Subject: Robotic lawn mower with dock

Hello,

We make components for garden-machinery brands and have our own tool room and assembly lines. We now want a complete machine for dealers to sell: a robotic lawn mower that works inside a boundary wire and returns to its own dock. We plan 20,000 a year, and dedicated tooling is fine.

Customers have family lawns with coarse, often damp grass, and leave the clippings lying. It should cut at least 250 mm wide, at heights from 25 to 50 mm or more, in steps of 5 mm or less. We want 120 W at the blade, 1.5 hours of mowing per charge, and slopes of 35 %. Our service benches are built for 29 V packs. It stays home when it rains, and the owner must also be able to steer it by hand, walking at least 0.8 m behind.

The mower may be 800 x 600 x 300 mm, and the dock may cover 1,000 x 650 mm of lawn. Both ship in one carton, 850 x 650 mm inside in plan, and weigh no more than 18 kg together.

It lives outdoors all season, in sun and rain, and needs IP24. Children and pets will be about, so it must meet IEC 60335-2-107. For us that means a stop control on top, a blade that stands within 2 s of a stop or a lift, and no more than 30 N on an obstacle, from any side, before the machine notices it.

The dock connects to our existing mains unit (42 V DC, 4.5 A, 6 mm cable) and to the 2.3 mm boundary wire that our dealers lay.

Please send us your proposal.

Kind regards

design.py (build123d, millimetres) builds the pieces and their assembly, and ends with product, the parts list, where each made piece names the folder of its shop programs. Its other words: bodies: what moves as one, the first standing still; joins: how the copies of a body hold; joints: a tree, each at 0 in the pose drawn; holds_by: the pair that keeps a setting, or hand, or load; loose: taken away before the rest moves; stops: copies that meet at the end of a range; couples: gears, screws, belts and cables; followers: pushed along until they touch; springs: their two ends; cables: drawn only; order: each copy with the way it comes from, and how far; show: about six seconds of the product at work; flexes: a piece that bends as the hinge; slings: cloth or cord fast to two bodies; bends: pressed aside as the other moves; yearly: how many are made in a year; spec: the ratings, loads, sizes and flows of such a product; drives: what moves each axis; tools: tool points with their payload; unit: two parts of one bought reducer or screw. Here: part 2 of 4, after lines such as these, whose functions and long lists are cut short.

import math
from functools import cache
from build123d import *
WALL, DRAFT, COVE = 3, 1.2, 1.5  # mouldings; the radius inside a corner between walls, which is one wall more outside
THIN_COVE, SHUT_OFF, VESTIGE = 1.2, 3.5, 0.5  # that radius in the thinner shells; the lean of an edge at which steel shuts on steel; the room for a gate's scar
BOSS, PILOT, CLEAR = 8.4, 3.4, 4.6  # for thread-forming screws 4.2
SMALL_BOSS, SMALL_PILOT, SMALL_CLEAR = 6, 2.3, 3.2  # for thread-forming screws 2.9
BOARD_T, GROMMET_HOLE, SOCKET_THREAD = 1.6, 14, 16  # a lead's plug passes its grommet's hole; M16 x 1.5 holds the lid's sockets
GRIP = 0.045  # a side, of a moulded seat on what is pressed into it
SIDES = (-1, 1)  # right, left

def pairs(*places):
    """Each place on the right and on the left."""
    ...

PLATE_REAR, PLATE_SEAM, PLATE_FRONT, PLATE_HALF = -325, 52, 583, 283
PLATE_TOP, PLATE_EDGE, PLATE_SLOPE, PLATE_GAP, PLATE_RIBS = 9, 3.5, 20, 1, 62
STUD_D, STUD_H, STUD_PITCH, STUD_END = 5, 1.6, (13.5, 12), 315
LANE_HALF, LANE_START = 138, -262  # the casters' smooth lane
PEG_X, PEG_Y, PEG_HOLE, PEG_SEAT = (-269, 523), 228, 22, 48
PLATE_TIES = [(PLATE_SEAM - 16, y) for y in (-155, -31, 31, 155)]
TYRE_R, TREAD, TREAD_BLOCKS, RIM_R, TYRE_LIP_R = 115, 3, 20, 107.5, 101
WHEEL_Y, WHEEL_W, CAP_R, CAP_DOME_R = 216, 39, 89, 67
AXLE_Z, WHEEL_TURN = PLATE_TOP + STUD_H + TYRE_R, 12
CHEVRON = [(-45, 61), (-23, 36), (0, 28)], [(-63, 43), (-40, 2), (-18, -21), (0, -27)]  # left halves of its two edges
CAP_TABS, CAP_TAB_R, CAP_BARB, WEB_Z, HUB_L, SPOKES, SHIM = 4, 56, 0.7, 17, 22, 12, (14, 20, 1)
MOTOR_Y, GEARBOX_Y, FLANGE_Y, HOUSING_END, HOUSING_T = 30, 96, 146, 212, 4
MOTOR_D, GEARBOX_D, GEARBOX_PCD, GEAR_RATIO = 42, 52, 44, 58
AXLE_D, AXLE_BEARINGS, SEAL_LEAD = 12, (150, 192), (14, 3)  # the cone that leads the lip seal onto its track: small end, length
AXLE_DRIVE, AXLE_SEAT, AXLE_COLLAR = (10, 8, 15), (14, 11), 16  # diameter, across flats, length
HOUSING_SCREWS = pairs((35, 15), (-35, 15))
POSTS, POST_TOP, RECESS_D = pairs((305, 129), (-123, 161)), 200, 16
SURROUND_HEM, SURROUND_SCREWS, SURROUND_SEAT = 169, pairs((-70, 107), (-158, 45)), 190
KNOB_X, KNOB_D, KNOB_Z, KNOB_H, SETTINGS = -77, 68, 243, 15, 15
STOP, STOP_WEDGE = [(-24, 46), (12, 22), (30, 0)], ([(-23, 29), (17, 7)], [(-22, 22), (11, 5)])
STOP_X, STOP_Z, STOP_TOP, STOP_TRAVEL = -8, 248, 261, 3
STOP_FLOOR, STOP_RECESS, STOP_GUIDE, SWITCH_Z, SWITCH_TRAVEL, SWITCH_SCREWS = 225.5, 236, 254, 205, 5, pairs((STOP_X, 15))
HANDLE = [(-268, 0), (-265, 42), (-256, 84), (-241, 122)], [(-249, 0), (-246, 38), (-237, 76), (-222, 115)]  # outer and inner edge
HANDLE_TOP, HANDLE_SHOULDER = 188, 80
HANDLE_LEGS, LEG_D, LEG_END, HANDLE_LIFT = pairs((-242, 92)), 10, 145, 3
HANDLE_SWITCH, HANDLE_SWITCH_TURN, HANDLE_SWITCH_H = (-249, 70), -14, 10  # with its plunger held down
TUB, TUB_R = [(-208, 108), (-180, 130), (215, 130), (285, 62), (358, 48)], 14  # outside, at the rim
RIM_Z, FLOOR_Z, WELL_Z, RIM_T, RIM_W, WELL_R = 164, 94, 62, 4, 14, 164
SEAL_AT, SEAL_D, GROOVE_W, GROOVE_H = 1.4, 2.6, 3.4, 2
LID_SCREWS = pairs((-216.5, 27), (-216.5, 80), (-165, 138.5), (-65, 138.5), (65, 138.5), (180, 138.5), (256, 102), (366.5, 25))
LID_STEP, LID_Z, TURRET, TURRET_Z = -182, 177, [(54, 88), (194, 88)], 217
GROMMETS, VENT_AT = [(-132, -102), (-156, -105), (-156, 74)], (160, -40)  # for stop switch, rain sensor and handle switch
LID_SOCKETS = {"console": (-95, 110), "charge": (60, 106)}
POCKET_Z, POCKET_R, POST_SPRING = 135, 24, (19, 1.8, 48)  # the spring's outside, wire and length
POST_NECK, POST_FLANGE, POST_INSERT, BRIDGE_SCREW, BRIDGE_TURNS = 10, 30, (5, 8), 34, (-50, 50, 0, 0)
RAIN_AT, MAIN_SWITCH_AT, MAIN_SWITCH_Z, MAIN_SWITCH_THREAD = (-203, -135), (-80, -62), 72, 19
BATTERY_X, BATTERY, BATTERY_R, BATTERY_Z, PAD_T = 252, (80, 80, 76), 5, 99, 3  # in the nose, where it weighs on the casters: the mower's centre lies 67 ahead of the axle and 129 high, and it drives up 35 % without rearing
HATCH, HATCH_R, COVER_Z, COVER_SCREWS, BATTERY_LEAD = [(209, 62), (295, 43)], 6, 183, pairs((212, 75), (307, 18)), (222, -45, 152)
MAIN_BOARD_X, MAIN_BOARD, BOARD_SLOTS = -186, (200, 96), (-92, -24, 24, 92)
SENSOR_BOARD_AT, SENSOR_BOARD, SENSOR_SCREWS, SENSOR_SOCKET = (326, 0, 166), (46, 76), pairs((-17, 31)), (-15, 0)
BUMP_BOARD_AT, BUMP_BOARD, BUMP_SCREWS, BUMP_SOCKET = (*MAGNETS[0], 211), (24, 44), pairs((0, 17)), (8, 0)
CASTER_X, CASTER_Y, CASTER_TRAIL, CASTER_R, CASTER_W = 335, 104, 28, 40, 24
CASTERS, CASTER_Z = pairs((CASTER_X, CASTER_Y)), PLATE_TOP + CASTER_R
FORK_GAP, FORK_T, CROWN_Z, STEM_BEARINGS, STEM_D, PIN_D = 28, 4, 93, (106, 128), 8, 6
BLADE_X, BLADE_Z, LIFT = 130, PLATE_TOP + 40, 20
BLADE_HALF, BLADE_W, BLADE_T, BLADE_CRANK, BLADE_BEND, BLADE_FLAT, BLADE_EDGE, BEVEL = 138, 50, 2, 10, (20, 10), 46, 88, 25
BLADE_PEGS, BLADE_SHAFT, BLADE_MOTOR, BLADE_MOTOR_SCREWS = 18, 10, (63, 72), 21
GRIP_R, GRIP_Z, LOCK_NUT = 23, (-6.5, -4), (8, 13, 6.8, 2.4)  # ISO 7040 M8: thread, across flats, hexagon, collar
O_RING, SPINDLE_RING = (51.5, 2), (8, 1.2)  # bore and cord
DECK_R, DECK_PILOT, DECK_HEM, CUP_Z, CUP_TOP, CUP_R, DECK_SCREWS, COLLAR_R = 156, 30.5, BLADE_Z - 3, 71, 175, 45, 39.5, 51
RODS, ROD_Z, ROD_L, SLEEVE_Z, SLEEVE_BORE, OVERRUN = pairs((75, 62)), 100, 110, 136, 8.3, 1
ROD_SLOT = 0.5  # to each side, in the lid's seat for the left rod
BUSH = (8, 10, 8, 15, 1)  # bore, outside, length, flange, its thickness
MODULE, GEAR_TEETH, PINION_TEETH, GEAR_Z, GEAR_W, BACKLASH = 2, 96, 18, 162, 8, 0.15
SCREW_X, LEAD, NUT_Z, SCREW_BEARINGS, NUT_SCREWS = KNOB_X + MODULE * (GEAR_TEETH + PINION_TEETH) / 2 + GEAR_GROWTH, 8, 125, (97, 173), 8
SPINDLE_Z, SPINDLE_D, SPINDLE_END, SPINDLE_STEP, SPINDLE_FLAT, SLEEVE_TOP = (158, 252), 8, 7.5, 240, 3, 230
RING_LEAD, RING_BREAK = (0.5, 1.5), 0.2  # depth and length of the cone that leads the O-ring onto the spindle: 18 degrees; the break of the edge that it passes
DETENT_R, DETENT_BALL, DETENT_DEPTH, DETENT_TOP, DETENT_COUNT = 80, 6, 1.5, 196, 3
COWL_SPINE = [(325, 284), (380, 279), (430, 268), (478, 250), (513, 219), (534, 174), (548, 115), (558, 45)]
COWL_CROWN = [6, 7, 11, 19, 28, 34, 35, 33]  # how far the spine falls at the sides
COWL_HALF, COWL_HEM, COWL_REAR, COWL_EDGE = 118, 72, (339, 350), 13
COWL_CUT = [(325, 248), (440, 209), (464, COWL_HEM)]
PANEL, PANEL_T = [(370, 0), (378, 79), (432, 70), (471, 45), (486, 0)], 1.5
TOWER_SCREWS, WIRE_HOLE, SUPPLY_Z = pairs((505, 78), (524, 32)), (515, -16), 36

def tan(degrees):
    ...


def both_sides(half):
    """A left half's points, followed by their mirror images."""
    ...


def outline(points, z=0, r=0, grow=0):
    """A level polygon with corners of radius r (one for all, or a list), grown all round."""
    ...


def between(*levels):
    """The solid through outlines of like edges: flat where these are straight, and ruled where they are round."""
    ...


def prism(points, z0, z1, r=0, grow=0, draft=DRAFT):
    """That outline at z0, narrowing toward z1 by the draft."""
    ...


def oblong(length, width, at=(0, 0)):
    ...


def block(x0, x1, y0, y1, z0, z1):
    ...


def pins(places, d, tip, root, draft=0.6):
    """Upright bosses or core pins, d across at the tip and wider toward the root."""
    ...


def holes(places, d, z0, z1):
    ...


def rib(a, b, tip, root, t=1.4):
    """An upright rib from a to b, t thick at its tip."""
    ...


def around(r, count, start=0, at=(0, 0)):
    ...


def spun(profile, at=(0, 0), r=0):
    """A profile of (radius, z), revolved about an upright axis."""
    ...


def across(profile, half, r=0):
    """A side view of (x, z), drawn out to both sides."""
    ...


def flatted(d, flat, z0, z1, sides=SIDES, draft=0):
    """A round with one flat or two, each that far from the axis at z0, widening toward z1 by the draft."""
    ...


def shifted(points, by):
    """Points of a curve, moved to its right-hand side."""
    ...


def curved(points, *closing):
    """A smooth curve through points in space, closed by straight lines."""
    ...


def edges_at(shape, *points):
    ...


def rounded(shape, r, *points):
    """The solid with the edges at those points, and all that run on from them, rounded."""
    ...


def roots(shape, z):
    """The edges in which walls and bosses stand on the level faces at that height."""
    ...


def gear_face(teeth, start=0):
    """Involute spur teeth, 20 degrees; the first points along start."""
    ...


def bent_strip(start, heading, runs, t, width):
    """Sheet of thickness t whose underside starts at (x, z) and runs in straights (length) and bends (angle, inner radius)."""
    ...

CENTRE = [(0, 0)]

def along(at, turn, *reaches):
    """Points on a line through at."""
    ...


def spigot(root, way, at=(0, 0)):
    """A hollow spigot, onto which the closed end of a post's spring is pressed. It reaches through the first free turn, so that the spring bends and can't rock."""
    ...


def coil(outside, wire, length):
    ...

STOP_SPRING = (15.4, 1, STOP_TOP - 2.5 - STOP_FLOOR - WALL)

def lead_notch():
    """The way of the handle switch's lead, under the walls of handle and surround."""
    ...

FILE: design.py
def make_stop_button():
    """A wedge on a triangular cap; its stem runs in the surround, and a screw with a washer holds it there."""
    stem, hem = [(STOP_X, 0)], STOP_RECESS + STOP_TRAVEL
    wedge = lambda inset, z0: Solid.make_loft([outline(both_sides(half), z, 4.5, -inset) for half, z in zip(STOP_WEDGE, (z0, STOP_TOP - inset))], ruled=True)
    with BuildPart() as button:
        add(wedge(0, STOP_Z - 1))
        fillet(button.faces().sort_by(Axis.Z)[-1].edges(), 1.5)
        add(prism(both_sides(STOP), hem, STOP_Z, 3))
        add([rounded(prism(both_sides(STOP), hem - 1, STOP_Z - 2.5, 3.6, -2), THIN_COVE, (STOP[0][0], 0, STOP_Z)), rounded(wedge(2.5, STOP_Z - 3), THIN_COVE, (STOP_WEDGE[1][0][0], 0, STOP_TOP))], mode=Mode.SUBTRACT)
        add(pins(stem, 7.9, STOP_FLOOR, STOP_TOP - 2, 0.5))
        fillet(roots(button.part, STOP_TOP - 2.5), THIN_COVE)
        add(pins(stem, PILOT - 0.3, STOP_TOP - 3, STOP_FLOOR - 1, 0.5), mode=Mode.SUBTRACT)
    return button.part


def make_stop_spring():
    return coil(*STOP_SPRING)


def handle_body(inset, z0):
    def plan(z, grow):
        outer, inner = (shifted(both_sides(edge[1:][::-1] + edge[:1]), by)[::way] for edge, by, way in zip(HANDLE, (grow, -grow), (1, -1)))
        outer, inner = ([(x, y - math.copysign(-grow, y) * (abs(y) > 105), z) for x, y in edge] for edge in (outer, inner))
        return Wire([Edge.make_spline([Vector(p) for p in outer], parameters=range(7)), Edge.make_line(outer[-1], inner[0]),
                     Edge.make_spline([Vector(p) for p in inner], parameters=range(7)), Edge.make_line(inner[-1], outer[0])])
    top = [(-150, 150), (-150, HANDLE_TOP - 26 - inset), (-HANDLE_SHOULDER, HANDLE_TOP - inset), (HANDLE_SHOULDER, HANDLE_TOP - inset), (150, HANDLE_TOP - 26 - inset), (150, 150)]
    return (Solid.make_loft([plan(z0, -inset), plan(HANDLE_TOP + 2, -inset - 1.6)], ruled=True) & across(top, 300).rotate(Axis.Z, 90)).solid()


HANDLE_SPRING, HANDLE_WASHER = (18, 1, RIM_Z - RIM_T - LEG_END), (4.3, 20, 1.5)
HANDLE_SWITCH_SCREWS = along(HANDLE_SWITCH, HANDLE_SWITCH_TURN + 90, -9.5, 9.5)


def make_handle():
    """A ribbed bow on two legs, which slide in the tub's rear ears. Springs hold it down, and one rib on the plunger of its switch."""
    ribs = [rib((-275, s * y), (-230, s * y), RIM_Z + z, HANDLE_TOP + 1) for s in SIDES for y, z in ((16, 3), (48, 3), (HANDLE_SWITCH[1], HANDLE_SWITCH_H))]
    shoulders = lambda bow: [e for e in bow.edges() if min(v.Z for v in e.vertices()) > RIM_Z + 1 and e.length > 30]
    with BuildPart() as room:
        add(handle_body(WALL, RIM_Z - 1))
        fillet(shoulders(room), 2)
        add([*pins(HANDLE_LEGS, LEG_D, RIM_Z, HANDLE_TOP + 1), *ribs, *(rib((-260, y), (-220, y), RIM_Z + 1, HANDLE_TOP + 1) for _, y in HANDLE_LEGS)], mode=Mode.SUBTRACT)
    with BuildPart() as handle:
        add(handle_body(0, RIM_Z))
        fillet(shoulders(handle), 3.5)
        add([room.part, lead_notch()], mode=Mode.SUBTRACT)
        add([spun([(0, LEG_END), (LEG_D / 2 - 0.7, LEG_END), (LEG_D / 2 - 0.18, LEG_END + 0.6), (LEG_D / 2, RIM_Z), (0, RIM_Z)], at) for at in HANDLE_LEGS])
        add(pins(HANDLE_LEGS, PILOT - 0.4, HANDLE_TOP - 8, LEG_END - 1, 0.5), mode=Mode.SUBTRACT)
    return handle.part


def make_handle_spring():
    return coil(*HANDLE_SPRING)


# ---------------------------------------------------------------- drive wheels, z outward along the axle

def make_wheel():
    """Hub with two flats, a dished web with ribs on the inner side, and the rim; four slots take the cap's tabs."""
    w, web, seat = WHEEL_W, WEB_Z + WALL, CAP_R + VESTIGE + 0.1  # the cap's seat clears the scar of its gate
    with BuildPart() as wheel:
        add(spun([(0, SHIM[2]), (10.4, SHIM[2]), (10.7, WEB_Z), (71, WEB_Z), (87.5, w - 7), (92, w - 7), (92.3, w - WALL), (RIM_R - 3.6, w - 5), (RIM_R - 2.8, 1), (RIM_R + 0.2, 1),
                  (RIM_R - 0.4, w - 2), (TYRE_LIP_R, w - 2), (TYRE_LIP_R, w), (seat + 0.1, w), (seat, w - 4), (86.3, w - 4), (69.8, web), (10.6, web), (10.4, HUB_L), (0, HUB_L)],
                 r=[0, 0, COVE, COVE + WALL, COVE, 0, COVE, COVE, 0, 0, 0, 0, 0, 0, VESTIGE, 0, COVE, COVE, 0, 0]))
        spokes = [rib(a, b, 4, w) for a, b in zip(around(9, SPOKES, 15), around(RIM_R - 2, SPOKES, 15))]
        add(Compound(spokes) & spun([(9, 0), (RIM_R, 0), (RIM_R - 2, w - 3.5), (91, w - 2), (88, w - 5.5), (70.4, WEB_Z + 1.5), (9, WEB_Z + 1.5)]))
        add(flatted(AXLE_SEAT[0] + 0.02, AXLE_SEAT[1] / 2 + 0.01, HUB_L + 1, -1, draft=0.5), mode=Mode.SUBTRACT)
        with Locations((0, 0, WEB_Z + WALL / 2)), PolarLocations(CAP_TAB_R - 1.5, CAP_TABS):
            Box(3, 12.6, WALL + 1, mode=Mode.SUBTRACT)
    return wheel.part


def make_tyre():
    """Moulded over the rim, with two staggered rows of blocks."""
    w, r, middle = WHEEL_W + 0.5, TYRE_R - TREAD, WHEEL_W / 2
    with BuildPart() as tyre:
        add(spun([(RIM_R + 0.2, 1), (r - 0.5, 1), (r, middle), (r - 0.5, w), (TYRE_LIP_R, w), (TYRE_LIP_R, w - 2.5), (RIM_R - 0.4, w - 2.5)], r=[0, 1, 0, 1.5, 0, 0, 0]))
        tread = spun([(r - 2, 2.5), (TYRE_R - 0.5, 2.5), (TYRE_R, middle), (TYRE_R - 0.5, w - 1.5), (r - 2, w - 1.5)])
        for end, start in ((0, 0), (w, 180 / TREAD_BLOCKS)):
            lug = prism(oblong(12, 23, (r, 0)), middle, end, draft=4) & tread
            add([lug.rotate(Axis.Z, start + k * 360 / TREAD_BLOCKS) for k in range(TREAD_BLOCKS)])
    return tyre.part


def make_wheel_cap():
    """A dish with a domed middle and a raised chevron; its tabs snap into the wheel's web, and are pressed back from the inner side to take it off."""
    w, t, low, high = WHEEL_W + 0.6, 2, WHEEL_W - 10, WHEEL_W - 3
    radius = (CAP_DOME_R ** 2 + (high - low) ** 2) / (2 * (high - low))
    with BuildPart() as relief:
        with BuildSketch(Plane.XY.offset(low)):
            with BuildLine():
                inner, outer = (Spline(*half, *((-x, y) for x, y in half[-2::-1])) for half in CHEVRON)
                Line(inner @ 0, outer @ 0)
                Line(inner @ 1, outer @ 1)
            make_face()
        extrude(amount=12)
        with Locations((0, 0, high + 2 - radius)):
            Sphere(radius, rotation=(90, 0, 0), mode=Mode.INTERSECT)
        with Locations((0, 0, high - 1 - radius)):
            Sphere(radius, rotation=(90, 0, 0), mode=Mode.SUBTRACT)
        add(spun([(0, low - 1), (CAP_DOME_R, low - 1), (CAP_R - 3, w - 1), (0, w)]), mode=Mode.INTERSECT)
    with BuildPart() as cap:
        with BuildSketch(Plane.XZ):
            with BuildLine():
                Polyline((CAP_DOME_R, low), (CAP_R - 3, w), (CAP_R - 0.2, w), (CAP_R, WHEEL_W - 4), (CAP_R - t, WHEEL_W - 4), (CAP_R - t - 0.2, w - t), (CAP_DOME_R + 0.4, low - t))
                TangentArc((0, high), (CAP_DOME_R, low), tangent=(1, 0))
                TangentArc((0, high - t), (CAP_DOME_R + 0.4, low - t), tangent=(1, 0))
                Line((0, high), (0, high - t))
            make_face()
        revolve(axis=Axis.Z)
        add(relief.part)
        r = CAP_TAB_R
        tab = across([(r - 2, low + 1.2), (r - 1.7, WEB_Z - 4), (r - 0.8, WEB_Z - 4), (r + CAP_BARB, WEB_Z - 1.2), (r + CAP_BARB, WEB_Z - 0.5), (r + 0.45, WEB_Z - 0.12), (r - 0.05, WEB_Z - 0.1), (r, WEB_Z + WALL + 0.5), (r + CAP_BARB + 0.05, WEB_Z + WALL + 3), (r + CAP_BARB + 0.15, low + 1)], 7)
        tab &= prism(oblong(10, 12.3, (r, 0)), low + 2, WEB_Z - 5, draft=0.6)
        add([tab.rotate(Axis.Z, k * 360 / CAP_TABS) for k in range(CAP_TABS)])
    return cap.part


AXLE_CLIP = (11.5, AXLE_BEARINGS[0] - 1.1, AXLE_BEARINGS[0])  # the groove for DIN 471 12 x 1, which goes on over the end
AXLE_ENDS = (FLANGE_Y - AXLE_DRIVE[2], WHEEL_Y + HUB_L - 0.5)
AXLE_SHOULDER, AXLE_TAP = AXLE_BEARINGS[1] + 8, (6, 16, 20)  # M6: thread and drill depth


def make_axle():
    """Two flats at each end: for the gearbox and for the wheel."""
    (start, end), drive, seat, r = AXLE_ENDS, AXLE_DRIVE[0] / 2, AXLE_SEAT[0] / 2, AXLE_D / 2
    with BuildPart() as axle:
        add(spun([(0, start), (drive - 0.5, start), (drive, start + 0.5), (drive, FLANGE_Y), (r - 0.5, FLANGE_Y), (r, FLANGE_Y + 0.5), (r, AXLE_CLIP[1]), (AXLE_CLIP[0] / 2, AXLE_CLIP[1]),
                  (AXLE_CLIP[0] / 2, AXLE_CLIP[2]), (r, AXLE_CLIP[2]), (r, AXLE_SHOULDER), (SEAL_LEAD[0] / 2, AXLE_SHOULDER), (AXLE_COLLAR / 2, AXLE_SHOULDER + SEAL_LEAD[1]),
                  (AXLE_COLLAR / 2, WHEEL_Y - 1), (AXLE_COLLAR / 2 - 0.4, WHEEL_Y), (seat, WHEEL_Y), (seat, end - 0.5), (seat - 0.5, end), (0, end)]))
        for flats, z0, z1 in ((AXLE_DRIVE[1], start, FLANGE_Y), (AXLE_SEAT[1], WHEEL_Y, end)):
            with Locations((0, 0, (z0 + z1) / 2)), GridLocations(flats + 10, 1, 2, 1):
                Box(10, 20, z1 - z0, mode=Mode.SUBTRACT)
        add(spun([(0, end), (AXLE_TAP[0] / 2, end), (AXLE_TAP[0] / 2, end - AXLE_TAP[1]), (2.5, end - AXLE_TAP[1]), (2.5, end - AXLE_TAP[2]), (0, end - AXLE_TAP[2] - 1.5)]), mode=Mode.SUBTRACT)
    return axle.part


GEARBOX_SCREWS, HOUSING_SEAT = around(GEARBOX_PCD / 2, 4, 45), 27.92


def make_axle_housing():
    """A flange for gearbox and tub, and a gusseted tube whose seats are bored after moulding."""
    face, (inner, outer), r = FLANGE_Y + HOUSING_T, AXLE_BEARINGS, HOUSING_SEAT / 2
    with BuildPart() as housing:
        add(prism(both_sides([(-42, 19), (-17, 32), (17, 32), (42, 19)]), FLANGE_Y, face, 7))
        add(pins(CENTRE, 32.6, HOUSING_END, face))
        gusset = across([(15, face - 1), (31, face - 1), (31, face + 3), (15, HOUSING_END - 8)], 3) & rib((14, 0), (34, 0), HOUSING_END, face - 2)
        add([gusset.rotate(Axis.Z, 90 * k) for k in range(4)])
        add(spun([(0, FLANGE_Y - 1), (14.4, FLANGE_Y - 1), (14.4, FLANGE_Y), (r, FLANGE_Y + 0.6), (r, inner + 8), (12.9, inner + 8), (12.5, outer), (r, outer),
                  (r, HOUSING_END - 0.5), (14.5, HOUSING_END), (0, HOUSING_END)]), mode=Mode.SUBTRACT)  # seats for the gearbox's pilot, two 6001 and the lip seal
        add([*holes(GEARBOX_SCREWS, 4.5, FLANGE_Y - 1, face + 1), *holes(HOUSING_SCREWS, CLEAR, FLANGE_Y - 1, face + 1)], mode=Mode.SUBTRACT)
    return housing.part


# ---------------------------------------------------------------- casters, about the swivel axis

def fork_gap(bottom=30):
    return between(*(outline(oblong(90, FORK_GAP - 1 + 2 * (CROWN_Z - z) * tan(0.75), (-15, 0)), z) for z in (CROWN_Z, bottom)))


def make_caster_fork():
    hub, half, top = (-CASTER_TRAIL, CASTER_Z), FORK_GAP / 2 + FORK_T, CROWN_Z + FORK_T
    side = [(13, top), (13, CROWN_Z - 8), (hub[0] + 8, hub[1] - 12), (hub[0] - 12, hub[1] - 7), (-18, top)]
    with BuildPart() as fork:
        add([prism(side, 0, s * half, [3, 6, 8, 8, 5], 0.3, 1).moved(Location(Plane.XZ)) for s in SIDES])
        add(fork_gap(), mode=Mode.SUBTRACT)
        add(spun([(0, top - 1), (8, top - 1), (8, STEM_BEARINGS[0] - 2), (6, STEM_BEARINGS[0] - 1), (6, STEM_BEARINGS[0]), (0, STEM_BEARINGS[0])]))
        add(holes(CENTRE, STEM_D - 0.08, CROWN_Z - 1, STEM_BEARINGS[0] + 1), mode=Mode.SUBTRACT)
        with Locations((hub[0], 0, hub[1])):
            Cylinder(PIN_D / 2 + 0.09, 50, rotation=(90, 0, 0), mode=Mode.SUBTRACT)
    return fork.part


def make_caster_wheel():
    r, w, hub = CASTER_R, CASTER_W / 2, FORK_GAP / 2 - 0.6
    half = [(PIN_D / 2 + 0.1, 0), (PIN_D / 2 + 0.22, hub), (6, hub), (6.3, 1.5), (r - 4, 1.5), (r - 3.7, w), (r - 1.6, w), (r - 0.4, w - 5), (r, 0)]
    with BuildPart() as wheel:
        add(spun(both_sides(half)))
        add([rib(a, b, s * (w - 3), s * 1) for a, b in zip(around(5.2, 6), around(r - 3, 6)) for s in SIDES])
    return wheel.part


STEM_GROOVE, STEM_TOP = (7, STEM_BEARINGS[1] + 7.05, STEM_BEARINGS[1] + 8), STEM_BEARINGS[1] + 11  # for DIN 6799 7
PIN_HALF = FORK_GAP / 2 + FORK_T
PIN_GROOVE, PIN_END = (5, PIN_HALF + 0.1, PIN_HALF + 0.85), PIN_HALF + 3  # for DIN 6799 5


def headed(d, head, under, groove, tip):
    """A cold-headed pin with a rolled groove."""
    with BuildPart() as pin:
        add(spun([(0, under - head[1]), (head[0] / 2, under - head[1]), (head[0] / 2, under), (d / 2, under), (d / 2, groove[1]), (groove[0] / 2, groove[1]), (groove[0] / 2, groove[2]),
                  (d / 2, groove[2]), (d / 2, tip - 0.5), (d / 2 - 0.5, tip), (0, tip)]))
    return pin.part


STEM_HEAD, PIN_HEAD = (13, 2.6), (10, 2)


def make_caster_stem():
    return headed(STEM_D, STEM_HEAD, CROWN_Z, STEM_GROOVE, STEM_TOP)


def make_caster_pin():
    return headed(PIN_D, PIN_HEAD, -PIN_HALF, PIN_GROOVE, PIN_END)


# ---------------------------------------------------------------- chassis

BLADE_AT = (BLADE_X, 0)
DRIVE_PLACES = [Location(Plane((0, 0, AXLE_Z), x_dir=(-s, 0, 0), z_dir=(0, s, 0))) for s in SIDES]  # z runs out along the axle
BRIDGE_SCREWS = [place for at, turn in zip(POSTS, BRIDGE_TURNS) for place in along(at, turn, -BRIDGE_SCREW, BRIDGE_SCREW)]
WIRE_POSTS = [(x, s * 116) for x in (90, 200) for s in SIDES]  # keep the looms along the walls


def tub_body(inset):
    """The tub's solid form: deep behind the mowing deck, and shallow above it."""
    body = prism(both_sides(TUB), RIM_Z + inset, WELL_Z + inset, TUB_R, -inset)
    body = body.cut(*pins([BLADE_AT], 2 * (WELL_R + inset), FLOOR_Z + inset, 50, 2), block(BLADE_X, 400, -150, 150, 50, FLOOR_Z + inset)).solid()
    step = (BLADE_X - WELL_R - inset, 0)
    body = rounded(body, WALL + inset, (*step, FLOOR_Z + inset))
    return rounded(body, COVE + WALL - inset, (TUB[0][0], 0, WELL_Z), (TUB[-1][0], 0, FLOOR_Z), (*step, WELL_Z))


def pockets(inset):
    """The wells outside the seal in which the hood posts and the caster bearings stand."""
    r, out = POCKET_R + WALL - inset, []
    for post, caster in zip(POSTS, [*CASTERS, None, None]):
        a, b = Vector(*post), Vector(*(caster or post))
        way = (b - a).normalized() if caster else Vector(1, 0)
        side = way.cross(Vector(0, 0, 1)) * r
        corners = [tuple(p)[:2] for p in (a - way * (r + 0.5) + side, b + way * (r + 0.5) + side, b + way * (r + 0.5) - side, a - way * (r + 0.5) - side)]
        well = prism(corners, POCKET_Z - WALL + inset, RIM_Z + inset, r - 3, draft=-DRAFT)
        out.append(well.fillet(COVE + WALL - inset, well.edges().group_by(Axis.Z)[0]))
    return out


def drive_collar():
    """The seat of one drive unit on the tub's side, along its axle."""
    wall = TUB[1][1] - 3
    with BuildPart() as collar:
        add(pins(CENTRE, GEARBOX_D + 8.6, FLANGE_Y, wall, 0.6))
        add(pins(HOUSING_SCREWS, BOSS, FLANGE_Y, wall))
        add([rib((x * 0.76, y * 0.76), (x, y), FLANGE_Y - 2, wall) for x, y in HOUSING_SCREWS])
    return collar.part & block(-60, 60, -60, 60, wall + 0.6, 200)


def drive_bores():
    gland = 1.4 * O_RING[1]  # a chamfer, which squeezes the O-ring against both gearbox and flange
    bore = spun([(0, 120), (GEARBOX_D / 2 + 0.15, 120), (GEARBOX_D / 2 + 0.4, FLANGE_Y - gland + 0.4), (GEARBOX_D / 2 + gland + 1, FLANGE_Y + 1), (0, FLANGE_Y + 1)])
    return [bore, *pins(HOUSING_SCREWS, PILOT - 0.1, TUB[1][1] + 0.5, FLANGE_Y + 1, 0.5)]


def make_tub():
    """The sealed chassis: the pack's cradle, board slots, the bellows' collar and the guides' sockets inside; drive seats, the main switch's recess, and ears and drained wells for posts, casters and handle outside."""
    plan, floor, well, under = both_sides(TUB), FLOOR_Z + WALL, WELL_Z + WALL, RIM_Z - RIM_T
    screw, board_x, cradle = [(SCREW_X, 0)], MAIN_BOARD_X, oblong(*BATTERY[:2], (BATTERY_X, 0))
    with BuildPart() as room:
        add(tub_body(WALL))
        add([*pins([BLADE_AT], 2 * COLLAR_R, floor + 9, FLOOR_Z), *pins(RODS, 14, SLEEVE_Z - LIFT - OVERRUN, FLOOR_Z), *pins(screw, 22, floor + 5, FLOOR_Z),  # collar, rod and bearing bosses
             *pins([MAIN_SWITCH_AT], 38, MAIN_SWITCH_Z + WALL, WELL_Z, 10)], mode=Mode.SUBTRACT)
        fillet([*roots(room.part, floor), *roots(room.part, well)], BELLOWS_Z[0] - floor)  # up to the bellows' lip
        add([*pins(WIRE_POSTS, 4, floor + 26, FLOOR_Z), *board_slots(board_x, BOARD_SLOTS, well + 16, WELL_Z, well),
             *(rib((board_x - 8, s * (MAIN_BOARD[0] / 2 + 1)), (board_x + 9, s * (MAIN_BOARD[0] / 2 + 1)), well + 16, WELL_Z) for s in SIDES),  # the board's end stops
             *(rib(a, b, floor + 6, FLOOR_Z) for a, b in zip(around(66, 7, 0, BLADE_AT), around(170, 7, 0, BLADE_AT)) if b[0] > BLADE_X - 60 and abs(b[1]) > 1),  # floor ribs
             *(rib((x, s * 121), (x, s * 134), RIM_Z - 12, WELL_Z) for x in (-150, -100, -48, 48) for s in SIDES),  # wall ribs
             prism(cradle, floor + 14, FLOOR_Z, BATTERY_R, 2.4, -1) - prism(cradle, floor, floor + 15, BATTERY_R, 0.3, -1)], mode=Mode.SUBTRACT)  # the pack's cradle
    with BuildPart() as tub:
        add(tub_body(0))
        ears = [[(x, s * y) for x, y in ear] for s in SIDES for ear in ([(225, 125), (292, 166), (336, 170), (370, 112), (364, 50), (280, 55)], [(-182, 125), (-160, 193), (-86, 193), (-64, 125)],
                                                                       [(-205, 54), (-262, 54), (-250, 107), (-195, 112)])]
        add([prism(plan, RIM_Z, under, TUB_R, RIM_W), *(prism(ear, RIM_Z, under, 10) for ear in ears), *pockets(0), *pins(CASTERS, 27.4, STEM_BEARINGS[0], POCKET_Z - 1)])
        fillet([*roots(tub.part, under), *roots(tub.part, POCKET_Z - WALL)], COVE)
        add([*pins([*LID_SCREWS, *BRIDGE_SCREWS], BOSS, RIM_Z - 15, under + 1), *pins(HANDLE_SWITCH_SCREWS, SMALL_BOSS, RIM_Z - 10, under + 1), *pins(HANDLE_LEGS, LEG_D + 5, LEG_END + HANDLE_LIFT, under + 1),
             *(drive_collar().moved(place) for place in DRIVE_PLACES),
             *(rib((a[0], s * a[1]), (b[0], s * b[1]), POCKET_Z + 2, under + 1, 1.8) for s in SIDES for a, b in (((262, 82), (292, 112)), ((310, 55), (317, 86)), ((340, 48), (340, 79.5)))),
             *(rib((-206, s * y), (-242, s * y), RIM_Z - 16, under + 1, 1.8) for s in SIDES for y in (70, 105))])
        add([room.part, *pockets(WALL)], mode=Mode.SUBTRACT)
        add([spigot(POCKET_Z, 1, at) for at in POSTS])
        add(prism(plan, RIM_Z - GROOVE_H, RIM_Z + 1, TUB_R, SEAL_AT + GROOVE_W / 2, -2) - prism(plan, RIM_Z - GROOVE_H - 1, RIM_Z + 2, TUB_R, SEAL_AT - GROOVE_W / 2, 2), mode=Mode.SUBTRACT)  # the seal's groove
        (low, high), r = STEM_BEARINGS, 11 - GRIP
        add([*(bore.moved(place) for bore in drive_bores() for place in DRIVE_PLACES), *pins([BLADE_AT], 2 * COLLAR_R - 5, floor + 10, FLOOR_Z - 1),
             *(spun([(0, low - 1), (11.5, low - 1), (11.5, low), (r, low + 0.5), (r, low + 7), (10, low + 7), (9.8, high), (r, high), (r, high + 6.5), (11.5, high + 7), (0, high + 7)], at) for at in CASTERS),  # seats for two 608
             *(spun([(0, ROD_Z), (4 - GRIP, ROD_Z), (4 - GRIP, ROD_Z + 8), (4.5, ROD_Z + 8.6), (4.6, SLEEVE_Z - LIFT), (0, SLEEVE_Z - LIFT)], at) for at in RODS), *pins(RODS, 8.6, ROD_Z - WALL, FLOOR_Z - 1, 3),
             spun([(0, floor - 0.8), (6.3, floor - 0.8), (6.3, floor), (8 - GRIP, floor), (8 - GRIP, floor + 4.5), (8.5, floor + 5), (0, floor + 5)], screw[0]),  # seat for a 625
             *pins([*LID_SCREWS, *BRIDGE_SCREWS], PILOT - 0.1, RIM_Z - 13.5, RIM_Z + 1, 0.5), *pins(HANDLE_SWITCH_SCREWS, SMALL_PILOT - 0.1, RIM_Z - 8.5, RIM_Z + 1, 0.5),
             *pins(HANDLE_LEGS, LEG_D + 0.1, LEG_END, RIM_Z + 1, 0.5), *holes([*POSTS, *((x - 16, y) for x, y in POSTS)], 8, POCKET_Z - WALL - 1, POCKET_Z + 1),  # the handle's guides; the wells' drains
             *pins([MAIN_SWITCH_AT], 33, MAIN_SWITCH_Z, WELL_Z - 1, 10), *holes([MAIN_SWITCH_AT], MAIN_SWITCH_THREAD + 0.2, MAIN_SWITCH_Z - 1, MAIN_SWITCH_Z + WALL + 1)], mode=Mode.SUBTRACT)
    return tub.part


def make_rim_seal():
    """A round cord, drawn free: the lid presses it down to the depth of its groove."""
    path = outline(both_sides(TUB), SEAL_D / 2, TUB_R, SEAL_AT)
    with BuildPart() as seal:
        with BuildSketch(Plane(path @ 0, z_dir=path % 0)):
            Circle(SEAL_D / 2)
        sweep(path=path)
    return seal.part


def lid_body(inset):
    raised = both_sides([(LID_STEP, TUB[1][1]), *TUB[2:]])
    body = prism(raised, RIM_Z + 1 - inset, LID_Z - inset, TUB_R, -inset, 2).fuse(prism(both_sides(TURRET), RIM_Z + 2, TURRET_Z - inset, 22, -inset, 2))
    body = rounded(body, COVE + WALL - inset, (LID_STEP, 0, LID_Z), (TURRET[0][0], 0, TURRET_Z))
    return rounded(body, COVE + inset, (TURRET[0][0] + inset, 0, LID_Z - inset))


DETENTS = around(DETENT_R, DETENT_COUNT, 0, (KNOB_X, 0))
SPINDLE_GLAND = SLEEVE_TOP + BUSH[4] - BUSH[2] - 1.4 * SPINDLE_RING[1]
SENSOR_PLACES, BUMP_PLACES = ([(at[0] + x, y) for x, y in screws] for at, screws in ((SENSOR_BOARD_AT, SENSOR_SCREWS), (BUMP_BOARD_AT, BUMP_SCREWS)))
GASKET_Z, GASKET = COVER_Z - 2 / 3 * PAD_T, (-1, 4.5)  # the top of the hatch's coaming; the gasket's edges, from the opening


def hatch(z0, z1, grow, draft=DRAFT):
    return prism(both_sides(HATCH), z0, z1, HATCH_R, grow, draft)

def make_lid():
    """Closes the tub; the guide rods lead it down. Its turret gives the mowing unit room to rise, and its hatch lets the pack out; it carries the knob's sleeve, the detents, the stop switch and the sensors."""
    ceiling, gear_top, knob, screw, board_top = LID_Z - WALL, GEAR_Z + GEAR_W, [(KNOB_X, 0)], [(SCREW_X, 0)], WELL_Z + WALL + MAIN_BOARD[1]
    stop_z, seat = CUP_TOP + LIFT + OVERRUN, SCREW_BEARINGS[1]
    rod_seat = [(5.7, stop_z - 1), (5.7, stop_z), (4.12, stop_z + 3), (4.02, ROD_Z + ROD_L + 0.3)]
    with BuildPart() as room:
        add(lid_body(WALL))
        add([*pins(RODS, 14.6, stop_z, TURRET_Z), *pins(knob, 16, gear_top + 1.2, LID_Z), *pins(DETENTS, 10.4, gear_top + 0.8, LID_Z), *pins(screw, 22, seat, LID_Z),
             *pins(SENSOR_PLACES, SMALL_BOSS, SENSOR_BOARD_AT[2], LID_Z), *pins(BUMP_PLACES, SMALL_BOSS, BUMP_BOARD_AT[2], TURRET_Z), *pins(COVER_SCREWS, BOSS, COVER_Z - 13.5, LID_Z)], mode=Mode.SUBTRACT)
    with BuildPart() as lid:
        add([prism(both_sides(TUB), RIM_Z, RIM_Z + WALL, TUB_R, RIM_W), prism(oblong(36, 30, (RAIN_AT[0], RAIN_AT[1] + 7)), RIM_Z, RIM_Z + WALL, 5), lid_body(0)])
        add([*pins(knob, 15.6, SLEEVE_TOP, ceiling), *pins(DETENTS, 10.4, DETENT_TOP + 2.5, ceiling), *pins(screw, 22, seat + 9.5, ceiling), *pins(SURROUND_SCREWS, BOSS, SURROUND_SEAT, ceiling), hatch(ceiling, GASKET_Z, 3.2)])
        fillet([*roots(lid.part, RIM_Z + WALL), *edges_at(lid.part, *((x, y + 1, LID_Z) for x, y in (*knob, *DETENTS, *screw, *SURROUND_SCREWS)), (HATCH[0][0], 0, LID_Z))], COVE)
        add([*pins(SWITCH_SCREWS, SMALL_BOSS, SWITCH_Z, ceiling), *pins(SENSOR_PLACES, SMALL_BOSS, LID_Z + 1.5, ceiling), *pins(BUMP_PLACES, SMALL_BOSS, TURRET_Z + 4.5, TURRET_Z - 1),
             *(rib(a, b, LID_Z + 22, ceiling) for a, b in zip(around(7, 4, 45, knob[0]), around(20, 4, 45, knob[0]))), rib(*SWITCH_SCREWS, SWITCH_Z - 4, ceiling),
             *pins(COVER_SCREWS, BOSS, COVER_Z, ceiling), *pins([RAIN_AT], SMALL_BOSS, RIM_Z - 6, RIM_Z + 1)])
        add(room.part, mode=Mode.SUBTRACT)
        add(board_slots(MAIN_BOARD_X, BOARD_SLOTS, board_top - 8, RIM_Z + 1, board_top + 0.6, (8, 6)))
        low, high, r = gear_top + 1.2, SLEEVE_TOP, BUSH[1] / 2 - GRIP
        add([spun([(0, low - 1), (r + 0.4, low - 1), (r + 0.4, low), (r, low + 0.4), (r, low + 8), (r - 0.2, low + 8), (r - 0.7, SPINDLE_GLAND), (r - 0.02, SPINDLE_GLAND), (r, high - 7), (r, high - 0.4),
                   (r + 0.4, high), (0, high)], knob[0]),  # seats for two bushes, with the O-ring's gland under the upper one
             spun([(0, seat - 1), (8.5, seat - 1), (8.5, seat), (8 - GRIP, seat + 0.5), (8 - GRIP, seat + 5), (6.3, seat + 5), (6.3, seat + 6.5), (0, seat + 6.5)], screw[0]),  # seat for a 625
             spun([(0, stop_z - 1), *rod_seat, (0, rod_seat[-1][1])], RODS[0]), *pins(RODS, 6.4, TURRET_Z - WALL, ROD_Z + ROD_L, 1.5),  # the right rod locates the lid
             between(*(outline(oblong(8, 8 + 2 * ROD_SLOT, RODS[1]), z, 3.8, half - 4) for half, z in rod_seat)),  # and the left one turns it, in a slot that points at the other
             *pins(DETENTS, DETENT_BALL - 0.2, DETENT_TOP, gear_top, 0.5), *pins(SURROUND_SCREWS, PILOT - 0.1, LID_Z, SURROUND_SEAT + 1, 0.5),
             *pins(SWITCH_SCREWS, SMALL_PILOT - 0.1, SWITCH_Z - 8, SWITCH_Z + 1, 0.5), *pins(SWITCH_SCREWS, 2.8, SWITCH_Z - 10, ceiling - 1, 0.6), *pins(SENSOR_PLACES, SMALL_PILOT - 0.1, LID_Z - 1, SENSOR_BOARD_AT[2] - 1, 0.5),
             *pins(BUMP_PLACES, SMALL_PILOT - 0.1, TURRET_Z + 2.5, BUMP_BOARD_AT[2] - 1, 0.5), *pins([RAIN_AT], SMALL_PILOT - 0.1, RIM_Z - 4.5, RIM_Z + WALL + 1, 0.5),
             hatch(ceiling - 1, COVER_Z, 0, -0.6), *pins(COVER_SCREWS, PILOT - 0.1, COVER_Z - 11, COVER_Z + 1, 0.5), *holes(LID_SOCKETS.values(), SOCKET_THREAD + 0.2, ceiling - 1, LID_Z + 1),
             *holes(LID_SCREWS, CLEAR, RIM_Z - 1, RIM_Z + 4), *holes(GROMMETS, GROMMET_HOLE, ceiling - 1, LID_Z + 1), *holes([VENT_AT], 5, TURRET_Z - WALL - 1, TURRET_Z + 1)], mode=Mode.SUBTRACT)
    return lid.part


def make_battery_cover():
    """Closes the lid's hatch, in which its rim centres it; its ribs clamp the pack down on its pad."""
    top, under = BATTERY_Z + BATTERY[2], COVER_Z + 1
    with BuildPart() as cover:
        add(hatch(under, top, GASKET[0] - 0.1) - hatch(under, top - 1, GASKET[0] - 2.1, -DRAFT))
        add([bar & hatch(under, top, GASKET[0] - 1, 0) for bar in (*(rib((HATCH[0][0], y), (HATCH[1][0], y), top, under) for y in (-24, 0, 24)), *(rib((x, -70), (x, 70), top, under) for x in (BATTERY_X - 15, BATTERY_X + 15)))])
        add(prism(both_sides([(203, 83), (222, 83), (302, 50), (315, 22)]), COVER_Z, COVER_Z + WALL, 6))
        add(holes(COVER_SCREWS, CLEAR, COVER_Z - 1, COVER_Z + 4), mode=Mode.SUBTRACT)
    return cover.part


def make_cover_gasket():
    """Closed-cell foam, drawn free: the cover's rim centres it, and presses it by a third onto the coaming."""
    with BuildPart() as gasket:
        add(hatch(0, PAD_T, GASKET[1], 0))
        add(hatch(0, PAD_T, GASKET[0], 0), mode=Mode.SUBTRACT)
    return gasket.part


def make_battery_pad():
    """Drawn free: the pack presses it by a third."""
    with BuildPart() as pad:
        with BuildSketch():
            RectangleRounded(*BATTERY[:2], BATTERY_R)
        extrude(amount=PAD_T)
    return pad.part


def make_main_board():
    return bare_board(*MAIN_BOARD)


def make_sensor_board():
    return bare_board(*SENSOR_BOARD, SENSOR_SCREWS)


def make_bump_board():
    return bare_board(*BUMP_BOARD, BUMP_SCREWS)


# ---------------------------------------------------------------- mowing unit, about the blade's axis

MOTOR_SCREWS, DECK_PLACES = around(BLADE_MOTOR_SCREWS, 4), around(DECK_SCREWS, 4, 45)
SLEEVES, NUT_AT = [(x - BLADE_X, y) for x, y in RODS], (SCREW_X - BLADE_X, 0)
NUT_PLACES, BLADE_TOP = pairs((NUT_AT[0], NUT_SCREWS)), BLADE_Z + BLADE_CRANK + BLADE_T


NUT_FOOT, NUT_ARM, ARM_HALF = NUT_Z + 3.5, NUT_AT[0] + 23, 26


def nut_well(top):
    """The plan of the bracket that carries the lead nut, widening upward."""
    return prism(both_sides([(NUT_ARM + 2, ARM_HALF), (NUT_ARM - 9, ARM_HALF), (NUT_AT[0] - 10, 15)]), NUT_FOOT, top, [0, 6, 6, 6, 6, 0], draft=-SHUT_OFF)


def make_motor_cup():
    """Holds the blade motor on an O-ring. Two greased sleeves slide on the guide rods, and an arm of channel section carries the lead nut."""
    under, floor, foot, arm, r, ring = CUP_TOP - WALL, CUP_Z + WALL, NUT_FOOT, NUT_ARM, SLEEVE_BORE / 2, sum(O_RING) / 2
    with BuildPart() as room:
        add(pins(CENTRE, 2 * CUP_R - 5, floor, CUP_TOP + 1, 0.8))
        fillet(room.edges().group_by(Axis.Z)[0], COVE)
        add(pins(DECK_PLACES, BOSS, floor + 11, CUP_Z), mode=Mode.SUBTRACT)
    with BuildPart() as cup:
        add(pins(CENTRE, 2 * CUP_R, CUP_Z, CUP_TOP, 0.8))
        fillet(cup.edges().group_by(Axis.Z)[0], COVE)
        add(spun([(ring - 1.6, CUP_Z + 1), (ring - 1.5, CUP_Z - 1.6), (DECK_PILOT - 0.3, CUP_Z - 1.6), (DECK_PILOT - 0.2, CUP_Z + 1)]))  # backs the O-ring's groove, and centres the deck
        add(prism(both_sides([(arm, 74), (-40, 74), (56, 34)]), CUP_TOP, under, 14))
        add(pins(CENTRE, 2 * (bellows_inside()[-1][0] + BELLOWS_T), BELLOWS_Z[1], under + 1))  # stops the bellows' lip, and the tie once it has squeezed that by a quarter
        add(pins(SLEEVES, 13, SLEEVE_Z, under + 1))
        fillet(roots(cup.part, under), COVE)
        add(nut_well(CUP_TOP) & across([(arm - 40, foot), (arm + 1.7, foot), (arm + 2.5, CUP_TOP), (arm - 0.1, CUP_TOP), (arm - 1, foot + WALL), (arm - 40, foot + WALL)], 30, [0, 0, 0, 0, COVE, 0]))
        gusset = across([(NUT_AT[0] - 6, foot + 1), (arm, foot + 1), (arm, foot + 15), (NUT_AT[0] - 6, foot + WALL + 0.5)], 20)
        add([*pins(NUT_PLACES, SMALL_BOSS - 0.6, foot + 9, foot + 1), *(gusset & rib((NUT_AT[0] - 7, s * 13), (arm + 2, s * 13), foot + 16, foot) for s in SIDES),
             *(rib((x, y - math.copysign(5.5, y)), (x, math.copysign(40, y)), under - 7, under + 1) for x, y in SLEEVES)])
        flanks = [s * (ARM_HALF - 1.5) for s in SIDES]
        add([rib((arm + 1, y), (arm + 8, y), foot + 1, under + 1, 1.6) for y in flanks])
        fillet(edges_at(cup.part, (arm + 2.5, 0, under), *((arm + 2, y - s, foot + 20) for s, y in zip(SIDES, flanks))), THIN_COVE)  # inside the arm's channel
        add([rib((arm + 2, y), (-38, y), under - 7, under + 1, 2) for y in flanks])
        add([room.part, *holes(CENTRE, 25.2, CUP_Z - 1, floor + 1), *holes(MOTOR_SCREWS, 4.5, CUP_Z - 1, floor + 1), *holes([NUT_AT], 10.4, foot - 1, foot + 12),
             *(spun([(0, SLEEVE_Z - 1), (r + 1.5, SLEEVE_Z - 1), (r, SLEEVE_Z + 0.5), (r, CUP_TOP - 0.5), (r + 1.5, CUP_TOP + 1), (0, CUP_TOP + 1)], at) for at in SLEEVES)], mode=Mode.SUBTRACT)
        add(spun([(ring - 1.3, floor - 0.8 * O_RING[1]), (ring + 1.3, floor - 0.8 * O_RING[1]), (ring + 1.4, floor + 1), (ring - 1.4, floor + 1)]), mode=Mode.SUBTRACT)
        add([*pins(DECK_PLACES, PILOT - 0.1, floor + 9.5, CUP_Z - 1, 0.5), *pins(NUT_PLACES, SMALL_PILOT - 0.1, foot + 10, foot - 1, 0.5)], mode=Mode.SUBTRACT)
    return cup.part


BELLOWS_Z, BELLOWS_T, FOLDS, FOLD_R = (FLOOR_Z + WALL + 1, CUP_TOP - 12), 1.4, 4, (52, 61)


def bellows_inside():
    """The inner profile, from the lip on the tub's collar to the lip on the cup."""
    low, high = BELLOWS_Z[0] + 9, BELLOWS_Z[1] - 9
    folds = [(FOLD_R[k % 2], low + (high - low) * k / (2 * FOLDS)) for k in range(1, 2 * FOLDS)]
    cup = CUP_R + (high - CUP_Z) * tan(0.8) - 0.1
    return [(COLLAR_R - 0.2, BELLOWS_Z[0]), (COLLAR_R - 0.2, low), *folds, (cup, high), (cup, BELLOWS_Z[1])]


def make_bellows():
    """Seals the motor cup to the tub; both lips are stretched onto their seats, and clamped by cable ties."""
    inside = bellows_inside()
    outside = [(r + BELLOWS_T * (1.3 if k in (0, 1, len(inside) - 2, len(inside) - 1) else 1.7), z) for k, (r, z) in enumerate(inside)]
    with BuildPart() as bellows:
        add(spun([*inside, *outside[::-1]]))
    return bellows.part


def make_deck():
    """The guard over the blade, which rises and falls with it."""
    under, rim, hem = CUP_Z - WALL, CUP_Z - 8, DECK_HEM
    with BuildPart() as deck:
        add(spun([(DECK_PILOT, CUP_Z), (50, CUP_Z), (DECK_R - 8, rim), (DECK_R - 0.8, rim - 5), (DECK_R, hem), (DECK_R - 2.6, hem), (DECK_R - 3.2, rim - 6.4), (DECK_R - 9, rim - 2.6), (50, under),
                  (34.1, under), (34, under - 4.5), (32.2, under - 4.5), (32.1, under), (DECK_PILOT, under)],
                 r=[0, 0, COVE + WALL, COVE + WALL, 0, 0, COVE, COVE, 0, COVE / 2, 0, 0, COVE / 2, 0]))  # the inner lip forms a labyrinth with the carrier
        webs = [rib(a, b, CUP_Z + 1, rim - 3) for a, b in zip(around(50, 12), around(DECK_R - 8, 12))]
        add(Compound(webs) & spun([(56, CUP_Z - 1.5), (56, CUP_Z), (DECK_R - 18, CUP_Z - 2), (DECK_R - 9, rim - 1)]))
        add(holes(DECK_PLACES, CLEAR, under - 1, CUP_Z + 1), mode=Mode.SUBTRACT)
    return deck.part


SHAFT_SHOULDER = CUP_Z - 1


def make_blade_carrier():
    """Sits on the flats of the motor's shaft; two pegs drive the blade either way."""
    top = BLADE_TOP + 3.5
    with BuildPart() as carrier:
        add(spun([(0, BLADE_TOP), (30.2, BLADE_TOP), (30, top + 2.3), (28.2, top + 2.3), (28.1, top - 0.3), (8.6, top - 0.3), (8.5, SHAFT_SHOULDER), (0, SHAFT_SHOULDER)]))
        add(pins(around(BLADE_PEGS, 2), 6.8, BLADE_TOP - 3.2, BLADE_TOP + 1, 1))
        add([flatted(BLADE_SHAFT + 0.02, 4.01, SHAFT_SHOULDER + 1, BLADE_TOP - 1, draft=0.5), *pins(around(BLADE_PEGS, 2), 3, BLADE_TOP - 1.4, top, 1)], mode=Mode.SUBTRACT)
    return carrier.part


BLADE_RISE = 2 * (BLADE_BEND[1] + BLADE_T / 2)
BLADE_RAMP = (BLADE_CRANK - BLADE_RISE * (1 - math.cos(math.radians(BLADE_BEND[0])))) / math.sin(math.radians(BLADE_BEND[0]))
BLADE_TIP = BLADE_HALF - BLADE_FLAT - BLADE_RISE * math.sin(math.radians(BLADE_BEND[0])) - BLADE_RAMP * math.cos(math.radians(BLADE_BEND[0]))
BLADE_HOLES = [((0, 0), 8.2), *((at, 7.1) for at in around(BLADE_PEGS, 2))]


def make_blade():
    """Cranked, and ground on both sides of both ends, since it reverses; its edges lie on z = 0."""
    up, down = BLADE_BEND, (-BLADE_BEND[0], BLADE_BEND[1])
    with BuildPart() as blade:
        add(bent_strip((-BLADE_HALF, 0), 0, [BLADE_TIP, up, BLADE_RAMP, down, 2 * BLADE_FLAT, down, BLADE_RAMP, up, BLADE_TIP], BLADE_T, BLADE_W))
        add([holes([at], d, 0, 20)[0] for at, d in BLADE_HOLES], mode=Mode.SUBTRACT)
        for side in SIDES:
            for end in SIDES:
                with BuildSketch(Plane.YZ.offset(end * BLADE_EDGE)):
                    Polygon(*[(side * BLADE_W / 2, 0), (side * BLADE_W / 2, 3), (side * (BLADE_W / 2 - 3 / tan(BEVEL)), 3)][::side], align=None)
                extrude(amount=BLADE_HALF, dir=(end, 0, 0), mode=Mode.SUBTRACT)
    return blade.part


def make_blade_nut_grip():
    """The hand grip, moulded round the lock nut and over its chamfered corners; z = 0 is the nut's face on the blade."""
    end = -sum(LOCK_NUT[2:])
    with BuildPart() as grip:
        with BuildSketch(Plane.XY.offset(GRIP_Z[0])):
            Circle(GRIP_R)
            with PolarLocations(26, 6):
                Circle(7, mode=Mode.SUBTRACT)
            fillet(vertices(), 2)
        extrude(amount=GRIP_Z[1] - GRIP_Z[0])
        add([*pins(CENTRE, 19.5, -0.2, -5), *(rib(a, b, end + 0.3, -6, 2) for a, b in zip(around(7.5, 6, 30), around(21, 6, 30))), *pins(CENTRE, 17.6, end, -6)])
        add([make_nut(*LOCK_NUT).rotate(Axis.X, 180), *holes(CENTRE, LOCK_NUT[0] + 1, end - 1, 0)], mode=Mode.SUBTRACT)
    return grip.part


# ---------------------------------------------------------------- height setting

DIMPLE = 35  # the slope of its flank
BALL_Z = GEAR_Z + GEAR_W - DETENT_DEPTH + DETENT_BALL / 2 / math.cos(math.radians(DIMPLE))
BALL_SEAT = BALL_Z + 2.2  # where the spring's last coil lies on the ball
DETENT_SPRING = (5.4, 0.6, DETENT_TOP - BALL_SEAT)


def make_knob_gear():
    """Its upper face has a dimple for each cutting height; three balls bear on it evenly."""
    top, root = GEAR_Z + GEAR_W, MODULE * (GEAR_TEETH / 2 - 1.25)
    with BuildPart() as gear:
        extrude(gear_face(GEAR_TEETH, 180 / GEAR_TEETH).moved(Location((0, 0, GEAR_Z))), GEAR_W, dir=(0, 0, 1))
        add(pins(CENTRE, 2 * root - 5, top - WALL, GEAR_Z - 1, 2), mode=Mode.SUBTRACT)
        add([*pins(CENTRE, 14, SPINDLE_Z[0] + 0.1, top - 1), *(rib(a, b, GEAR_Z + 0.5, top - 1) for a, b in zip(around(6, 6), around(root - 1, 6)))])
        add(flatted(SPINDLE_D + 0.02, SPINDLE_FLAT + 0.01, top + 1, SPINDLE_Z[0] - 1, [1], 0.5), mode=Mode.SUBTRACT)
        add([spun([(0, top - DETENT_DEPTH), ((DETENT_DEPTH + 1) / tan(DIMPLE), top + 1), (0, top + 1)], at) for at in around(DETENT_R, SETTINGS)], mode=Mode.SUBTRACT)
    return gear.part


PINION_SEAT = GEAR_Z - 0.5


def make_pinion():
    """Its teeth are chamfered above, so that the knob's gear finds them as the lid comes down."""
    tip, top = MODULE * (PINION_TEETH / 2 + 1), GEAR_Z + GEAR_W
    with BuildPart() as pinion:
        extrude(gear_face(PINION_TEETH, 180).moved(Location((0, 0, GEAR_Z))), GEAR_W, dir=(0, 0, 1))
        add(spun([(0, GEAR_Z), (tip + 1, GEAR_Z), (tip + 1, top - 2), (tip - 4, top), (0, top)]), mode=Mode.INTERSECT)
        add(spun([(5, GEAR_Z + WALL), (12.8, GEAR_Z + WALL), (13, GEAR_Z + GEAR_W + 1), (4.8, GEAR_Z + GEAR_W + 1)]), mode=Mode.SUBTRACT)
        add([*holes(CENTRE, 8, PINION_SEAT, GEAR_Z), *holes(CENTRE, 7.6, GEAR_Z + GEAR_W, SCREW_BEARINGS[1] - 0.1)])
        add(flatted(5.02, 2.01, SCREW_BEARINGS[1], GEAR_Z - 2, [1], 0.5), mode=Mode.SUBTRACT)
    return pinion.part


SPINDLE_GROOVE = (7, SLEEVE_TOP + BUSH[4] + 0.05, SLEEVE_TOP + BUSH[4] + 1)  # for DIN 6799 7
SPINDLE_FLATS, SPINDLE_TAP = (GEAR_Z + GEAR_W, SLEEVE_TOP + 5), (4, 12, 15)  # where the flats end; M4: thread and drill depth


def make_knob_spindle():
    """Its upper end is smaller, so that the knurl passes the bushes. A cone leads the greased O-ring over that end, and a broken edge past the clip's groove."""
    (start, end), r, (d, a, b), tip, (depth, cone) = SPINDLE_Z, SPINDLE_D / 2, SPINDLE_GROOVE, SPINDLE_END / 2, RING_LEAD
    with BuildPart() as spindle:
        add(spun([(0, start), (r - 0.5, start), (r, start + 0.5), (r, a - RING_BREAK), (r - RING_BREAK, a), (d / 2, a), (d / 2, b), (r, b), (r, SPINDLE_STEP - 1), (tip, SPINDLE_STEP), (tip, end - cone), (tip - depth, end), (0, end)]))
        add([block(SPINDLE_FLAT, 9, -9, 9, start, SPINDLE_FLATS[0]), block(SPINDLE_FLAT, 9, -9, 9, SPINDLE_FLATS[1], end)], mode=Mode.SUBTRACT)
        add(spun([(0, start), (2, start), (2, start + SPINDLE_TAP[1]), (1.65, start + SPINDLE_TAP[1]), (1.65, start + SPINDLE_TAP[2]), (0, start + SPINDLE_TAP[2] + 1)]), mode=Mode.SUBTRACT)
    return spindle.part


def make_detent_spring():
    return coil(*DETENT_SPRING)


# ---------------------------------------------------------------- dock

def plate_body(x0, x1, inset=0):
    """One section of the ground plate as a solid, with its sloping rim."""
    plan = oblong(PLATE_FRONT - PLATE_REAR, 2 * PLATE_HALF, ((PLATE_FRONT + PLATE_REAR) / 2, 0))
    levels = [(-inset, -inset), (PLATE_EDGE - inset * 0.9, -inset - 0.2), (PLATE_TOP - inset, -inset - PLATE_SLOPE)]
    whole = between(*(outline([(x + grow * math.copysign(1, x), y + grow * math.copysign(1, y)) for x, y in plan], z, 8) for z, grow in levels))
    return (whole & prism(oblong(x1 - x0, 700, ((x0 + x1) / 2, 0)), -4, 12, grow=-inset)).solid()


def studs(x0, x1, peg):
    ball = (STUD_D ** 2 / 4 + STUD_H ** 2) / (2 * STUD_H)
    stud, out = Solid.make_sphere(ball, angle1=-10), []
    for i in range(math.ceil(x0 / STUD_PITCH[0]), math.floor(x1 / STUD_PITCH[0]) + 1):
        for k in range(-23, 24):
            x, y = i * STUD_PITCH[0], (k + i % 2 / 2) * STUD_PITCH[1]
            rim = min(PLATE_HALF - abs(y), x - PLATE_REAR)
            corner = abs(PLATE_HALF - abs(y) - (x - PLATE_REAR)) < 4 and rim < PLATE_SLOPE + 4
            if rim > 6 and abs(rim - PLATE_SLOPE) > 2.7 and not corner and (abs(y) > LANE_HALF or x < LANE_START) and math.hypot(x - peg, abs(y) - PEG_Y) > PEG_SEAT / 2 + 4:
                top = PLATE_TOP - max(PLATE_SLOPE - rim, 0) * (PLATE_TOP - PLATE_EDGE) / PLATE_SLOPE
                out.append(stud.moved(Location((x, y, top + STUD_H - ball))))
    return out


def plate(x0, x1, peg, keep_clear):
    pegs, r = pairs((peg, PEG_Y)), PEG_HOLE / 2
    along = [rib((x0 + 1, y), (x1 - 1, y), 0, PLATE_TOP) for y in (k * PLATE_RIBS for k in range(-3, 4))] + [rib((x0 + 1, s * 258), (x1 - 1, s * 258), 0, PLATE_TOP) for s in SIDES]
    crosswise = [rib((x, -PLATE_HALF), (x, PLATE_HALF), 0, PLATE_TOP) for x in range(-5 * PLATE_RIBS, 600, PLATE_RIBS) if x0 + 30 < x < x1 - 30 and all(abs(x - c) > 28 for c in keep_clear)]
    with BuildPart() as room:
        add(plate_body(x0, x1, WALL))
        add([*along, *crosswise, *(spun([(0, 0), (r + 3, 0), (r + 3.2, 2.5), (PEG_SEAT / 2 + 1, 4), (PEG_SEAT / 2 + 3, PLATE_TOP), (0, PLATE_TOP)], at) for at in pegs)], mode=Mode.SUBTRACT)
    with BuildPart() as body:
        add(plate_body(x0, x1))
        add(room.part, mode=Mode.SUBTRACT)
        add([spun([(0, -1), (r, -1), (r + 0.2, 4.5), (r + 2, 5.8), (PEG_SEAT / 2 - 2, 6.8), (PEG_SEAT / 2, PLATE_TOP), (PEG_SEAT / 2, 12), (0, 12)], at) for at in pegs], mode=Mode.SUBTRACT)
    return body.part


REAR_PLATE, FRONT_PLATE = (PLATE_REAR - 20, PLATE_SEAM - PLATE_GAP / 2), (PLATE_SEAM + PLATE_GAP / 2, PLATE_FRONT + 20)


def tongue_notches():
    return [prism(oblong(12, 25, (PLATE_SEAM - 2, y)), -1, WALL, draft=2) for _, y in PLATE_TIES]


def make_rear_plate():
    """It lies on the tongues of the front plate, and four hollow pegs hook into them."""
    with BuildPart() as rear:
        add(plate(*REAR_PLATE, PEG_X[0], PEG_X[:1]))
        add(tongue_notches(), mode=Mode.SUBTRACT)
        add([spun([(2.8, 0.2), (4.3, 0.2), (4.75, 0.8), (4.9, PLATE_TOP - 2), (2.6, PLATE_TOP - 2)], at) for at in PLATE_TIES])
        add(studs(PLATE_REAR, PLATE_SEAM - 5, PEG_X[0]))
    return rear.part


def make_front_plate():
    """Carries the tower; four tongues reach under the rear plate."""
    with BuildPart() as front:
        add(plate(*FRONT_PLATE, PEG_X[1], PEG_X[1:]))
        add([prism(oblong(30, 24, (PLATE_SEAM - 13, y)), 0, WALL, [8, 0, 0, 8]) for _, y in PLATE_TIES])
        add([*holes(PLATE_TIES, 10, -1, 4), *holes(TOWER_SCREWS, CLEAR, 5, 10), *holes([WIRE_HOLE], 8, 5, 10)], mode=Mode.SUBTRACT)
        add(studs(PLATE_SEAM + 5, STUD_END, PEG_X[1]))
    return front.part


def cowl_roof(inset):
    """All that lies under the cowl's hook-shaped, crowned back."""
    sections = []
    for y in (-132, -66, 0, 66, 132):
        spine = shifted(COWL_SPINE, [inset * (1 + abs(y) / 3000) + fall * (y / COWL_HALF) ** 2 for fall in COWL_CROWN])
        sections.append(curved([(x, y, z) for x, z in spine], (320, y, 30)))
    return Solid.make_loft(sections)


@cache
def cowl_body(inset):
    def plan(z):
        grow = inset + (z - COWL_HEM) * tan(DRAFT)
        half, (middle, side) = COWL_HALF - grow, (x + inset + (z - 240) * tan(DRAFT) for x in COWL_REAR)
        corners = [(side, -half, z), (600, -half, z), (600, half, z), (side, half, z)]
        return Wire([Edge.make_three_point_arc(corners[-1], (middle, 0, z), corners[0]), *(Edge.make_line(a, b) for a, b in zip(corners, corners[1:]))])
    with BuildPart() as body:
        add(Solid.make_loft([plan(55 - inset), plan(300)], ruled=True))
        add(cowl_roof(inset), mode=Mode.INTERSECT)
        fillet(edges_at(body.part, *((488, s * COWL_HALF, 205) for s in SIDES)), COWL_EDGE - inset)
        fillet([e for e in body.edges() if e.bounding_box().max.X < 360 and e.bounding_box().max.Z > 200], 4.5 - inset)
    return body.part.solid()


def below_cowl(lift=0):
    return across([*((x + lift, z + lift) for x, z in COWL_CUT), (620, COWL_HEM + lift), (620, 0), (300, 0), (300, COWL_CUT[0][1])], 200, [0, 38, 0, 0, 0, 0, 0])


def shield(half, grow):
    """The upright prism of the panel's or the key's outline."""
    return prism(both_sides(half), 200, 300, [200 if k == 0 and not y else 4 if x == min(p[0] for p in half if p[1]) else 45 if half is PANEL else 18 for k, (x, y) in enumerate(both_sides(half))], grow, 0)
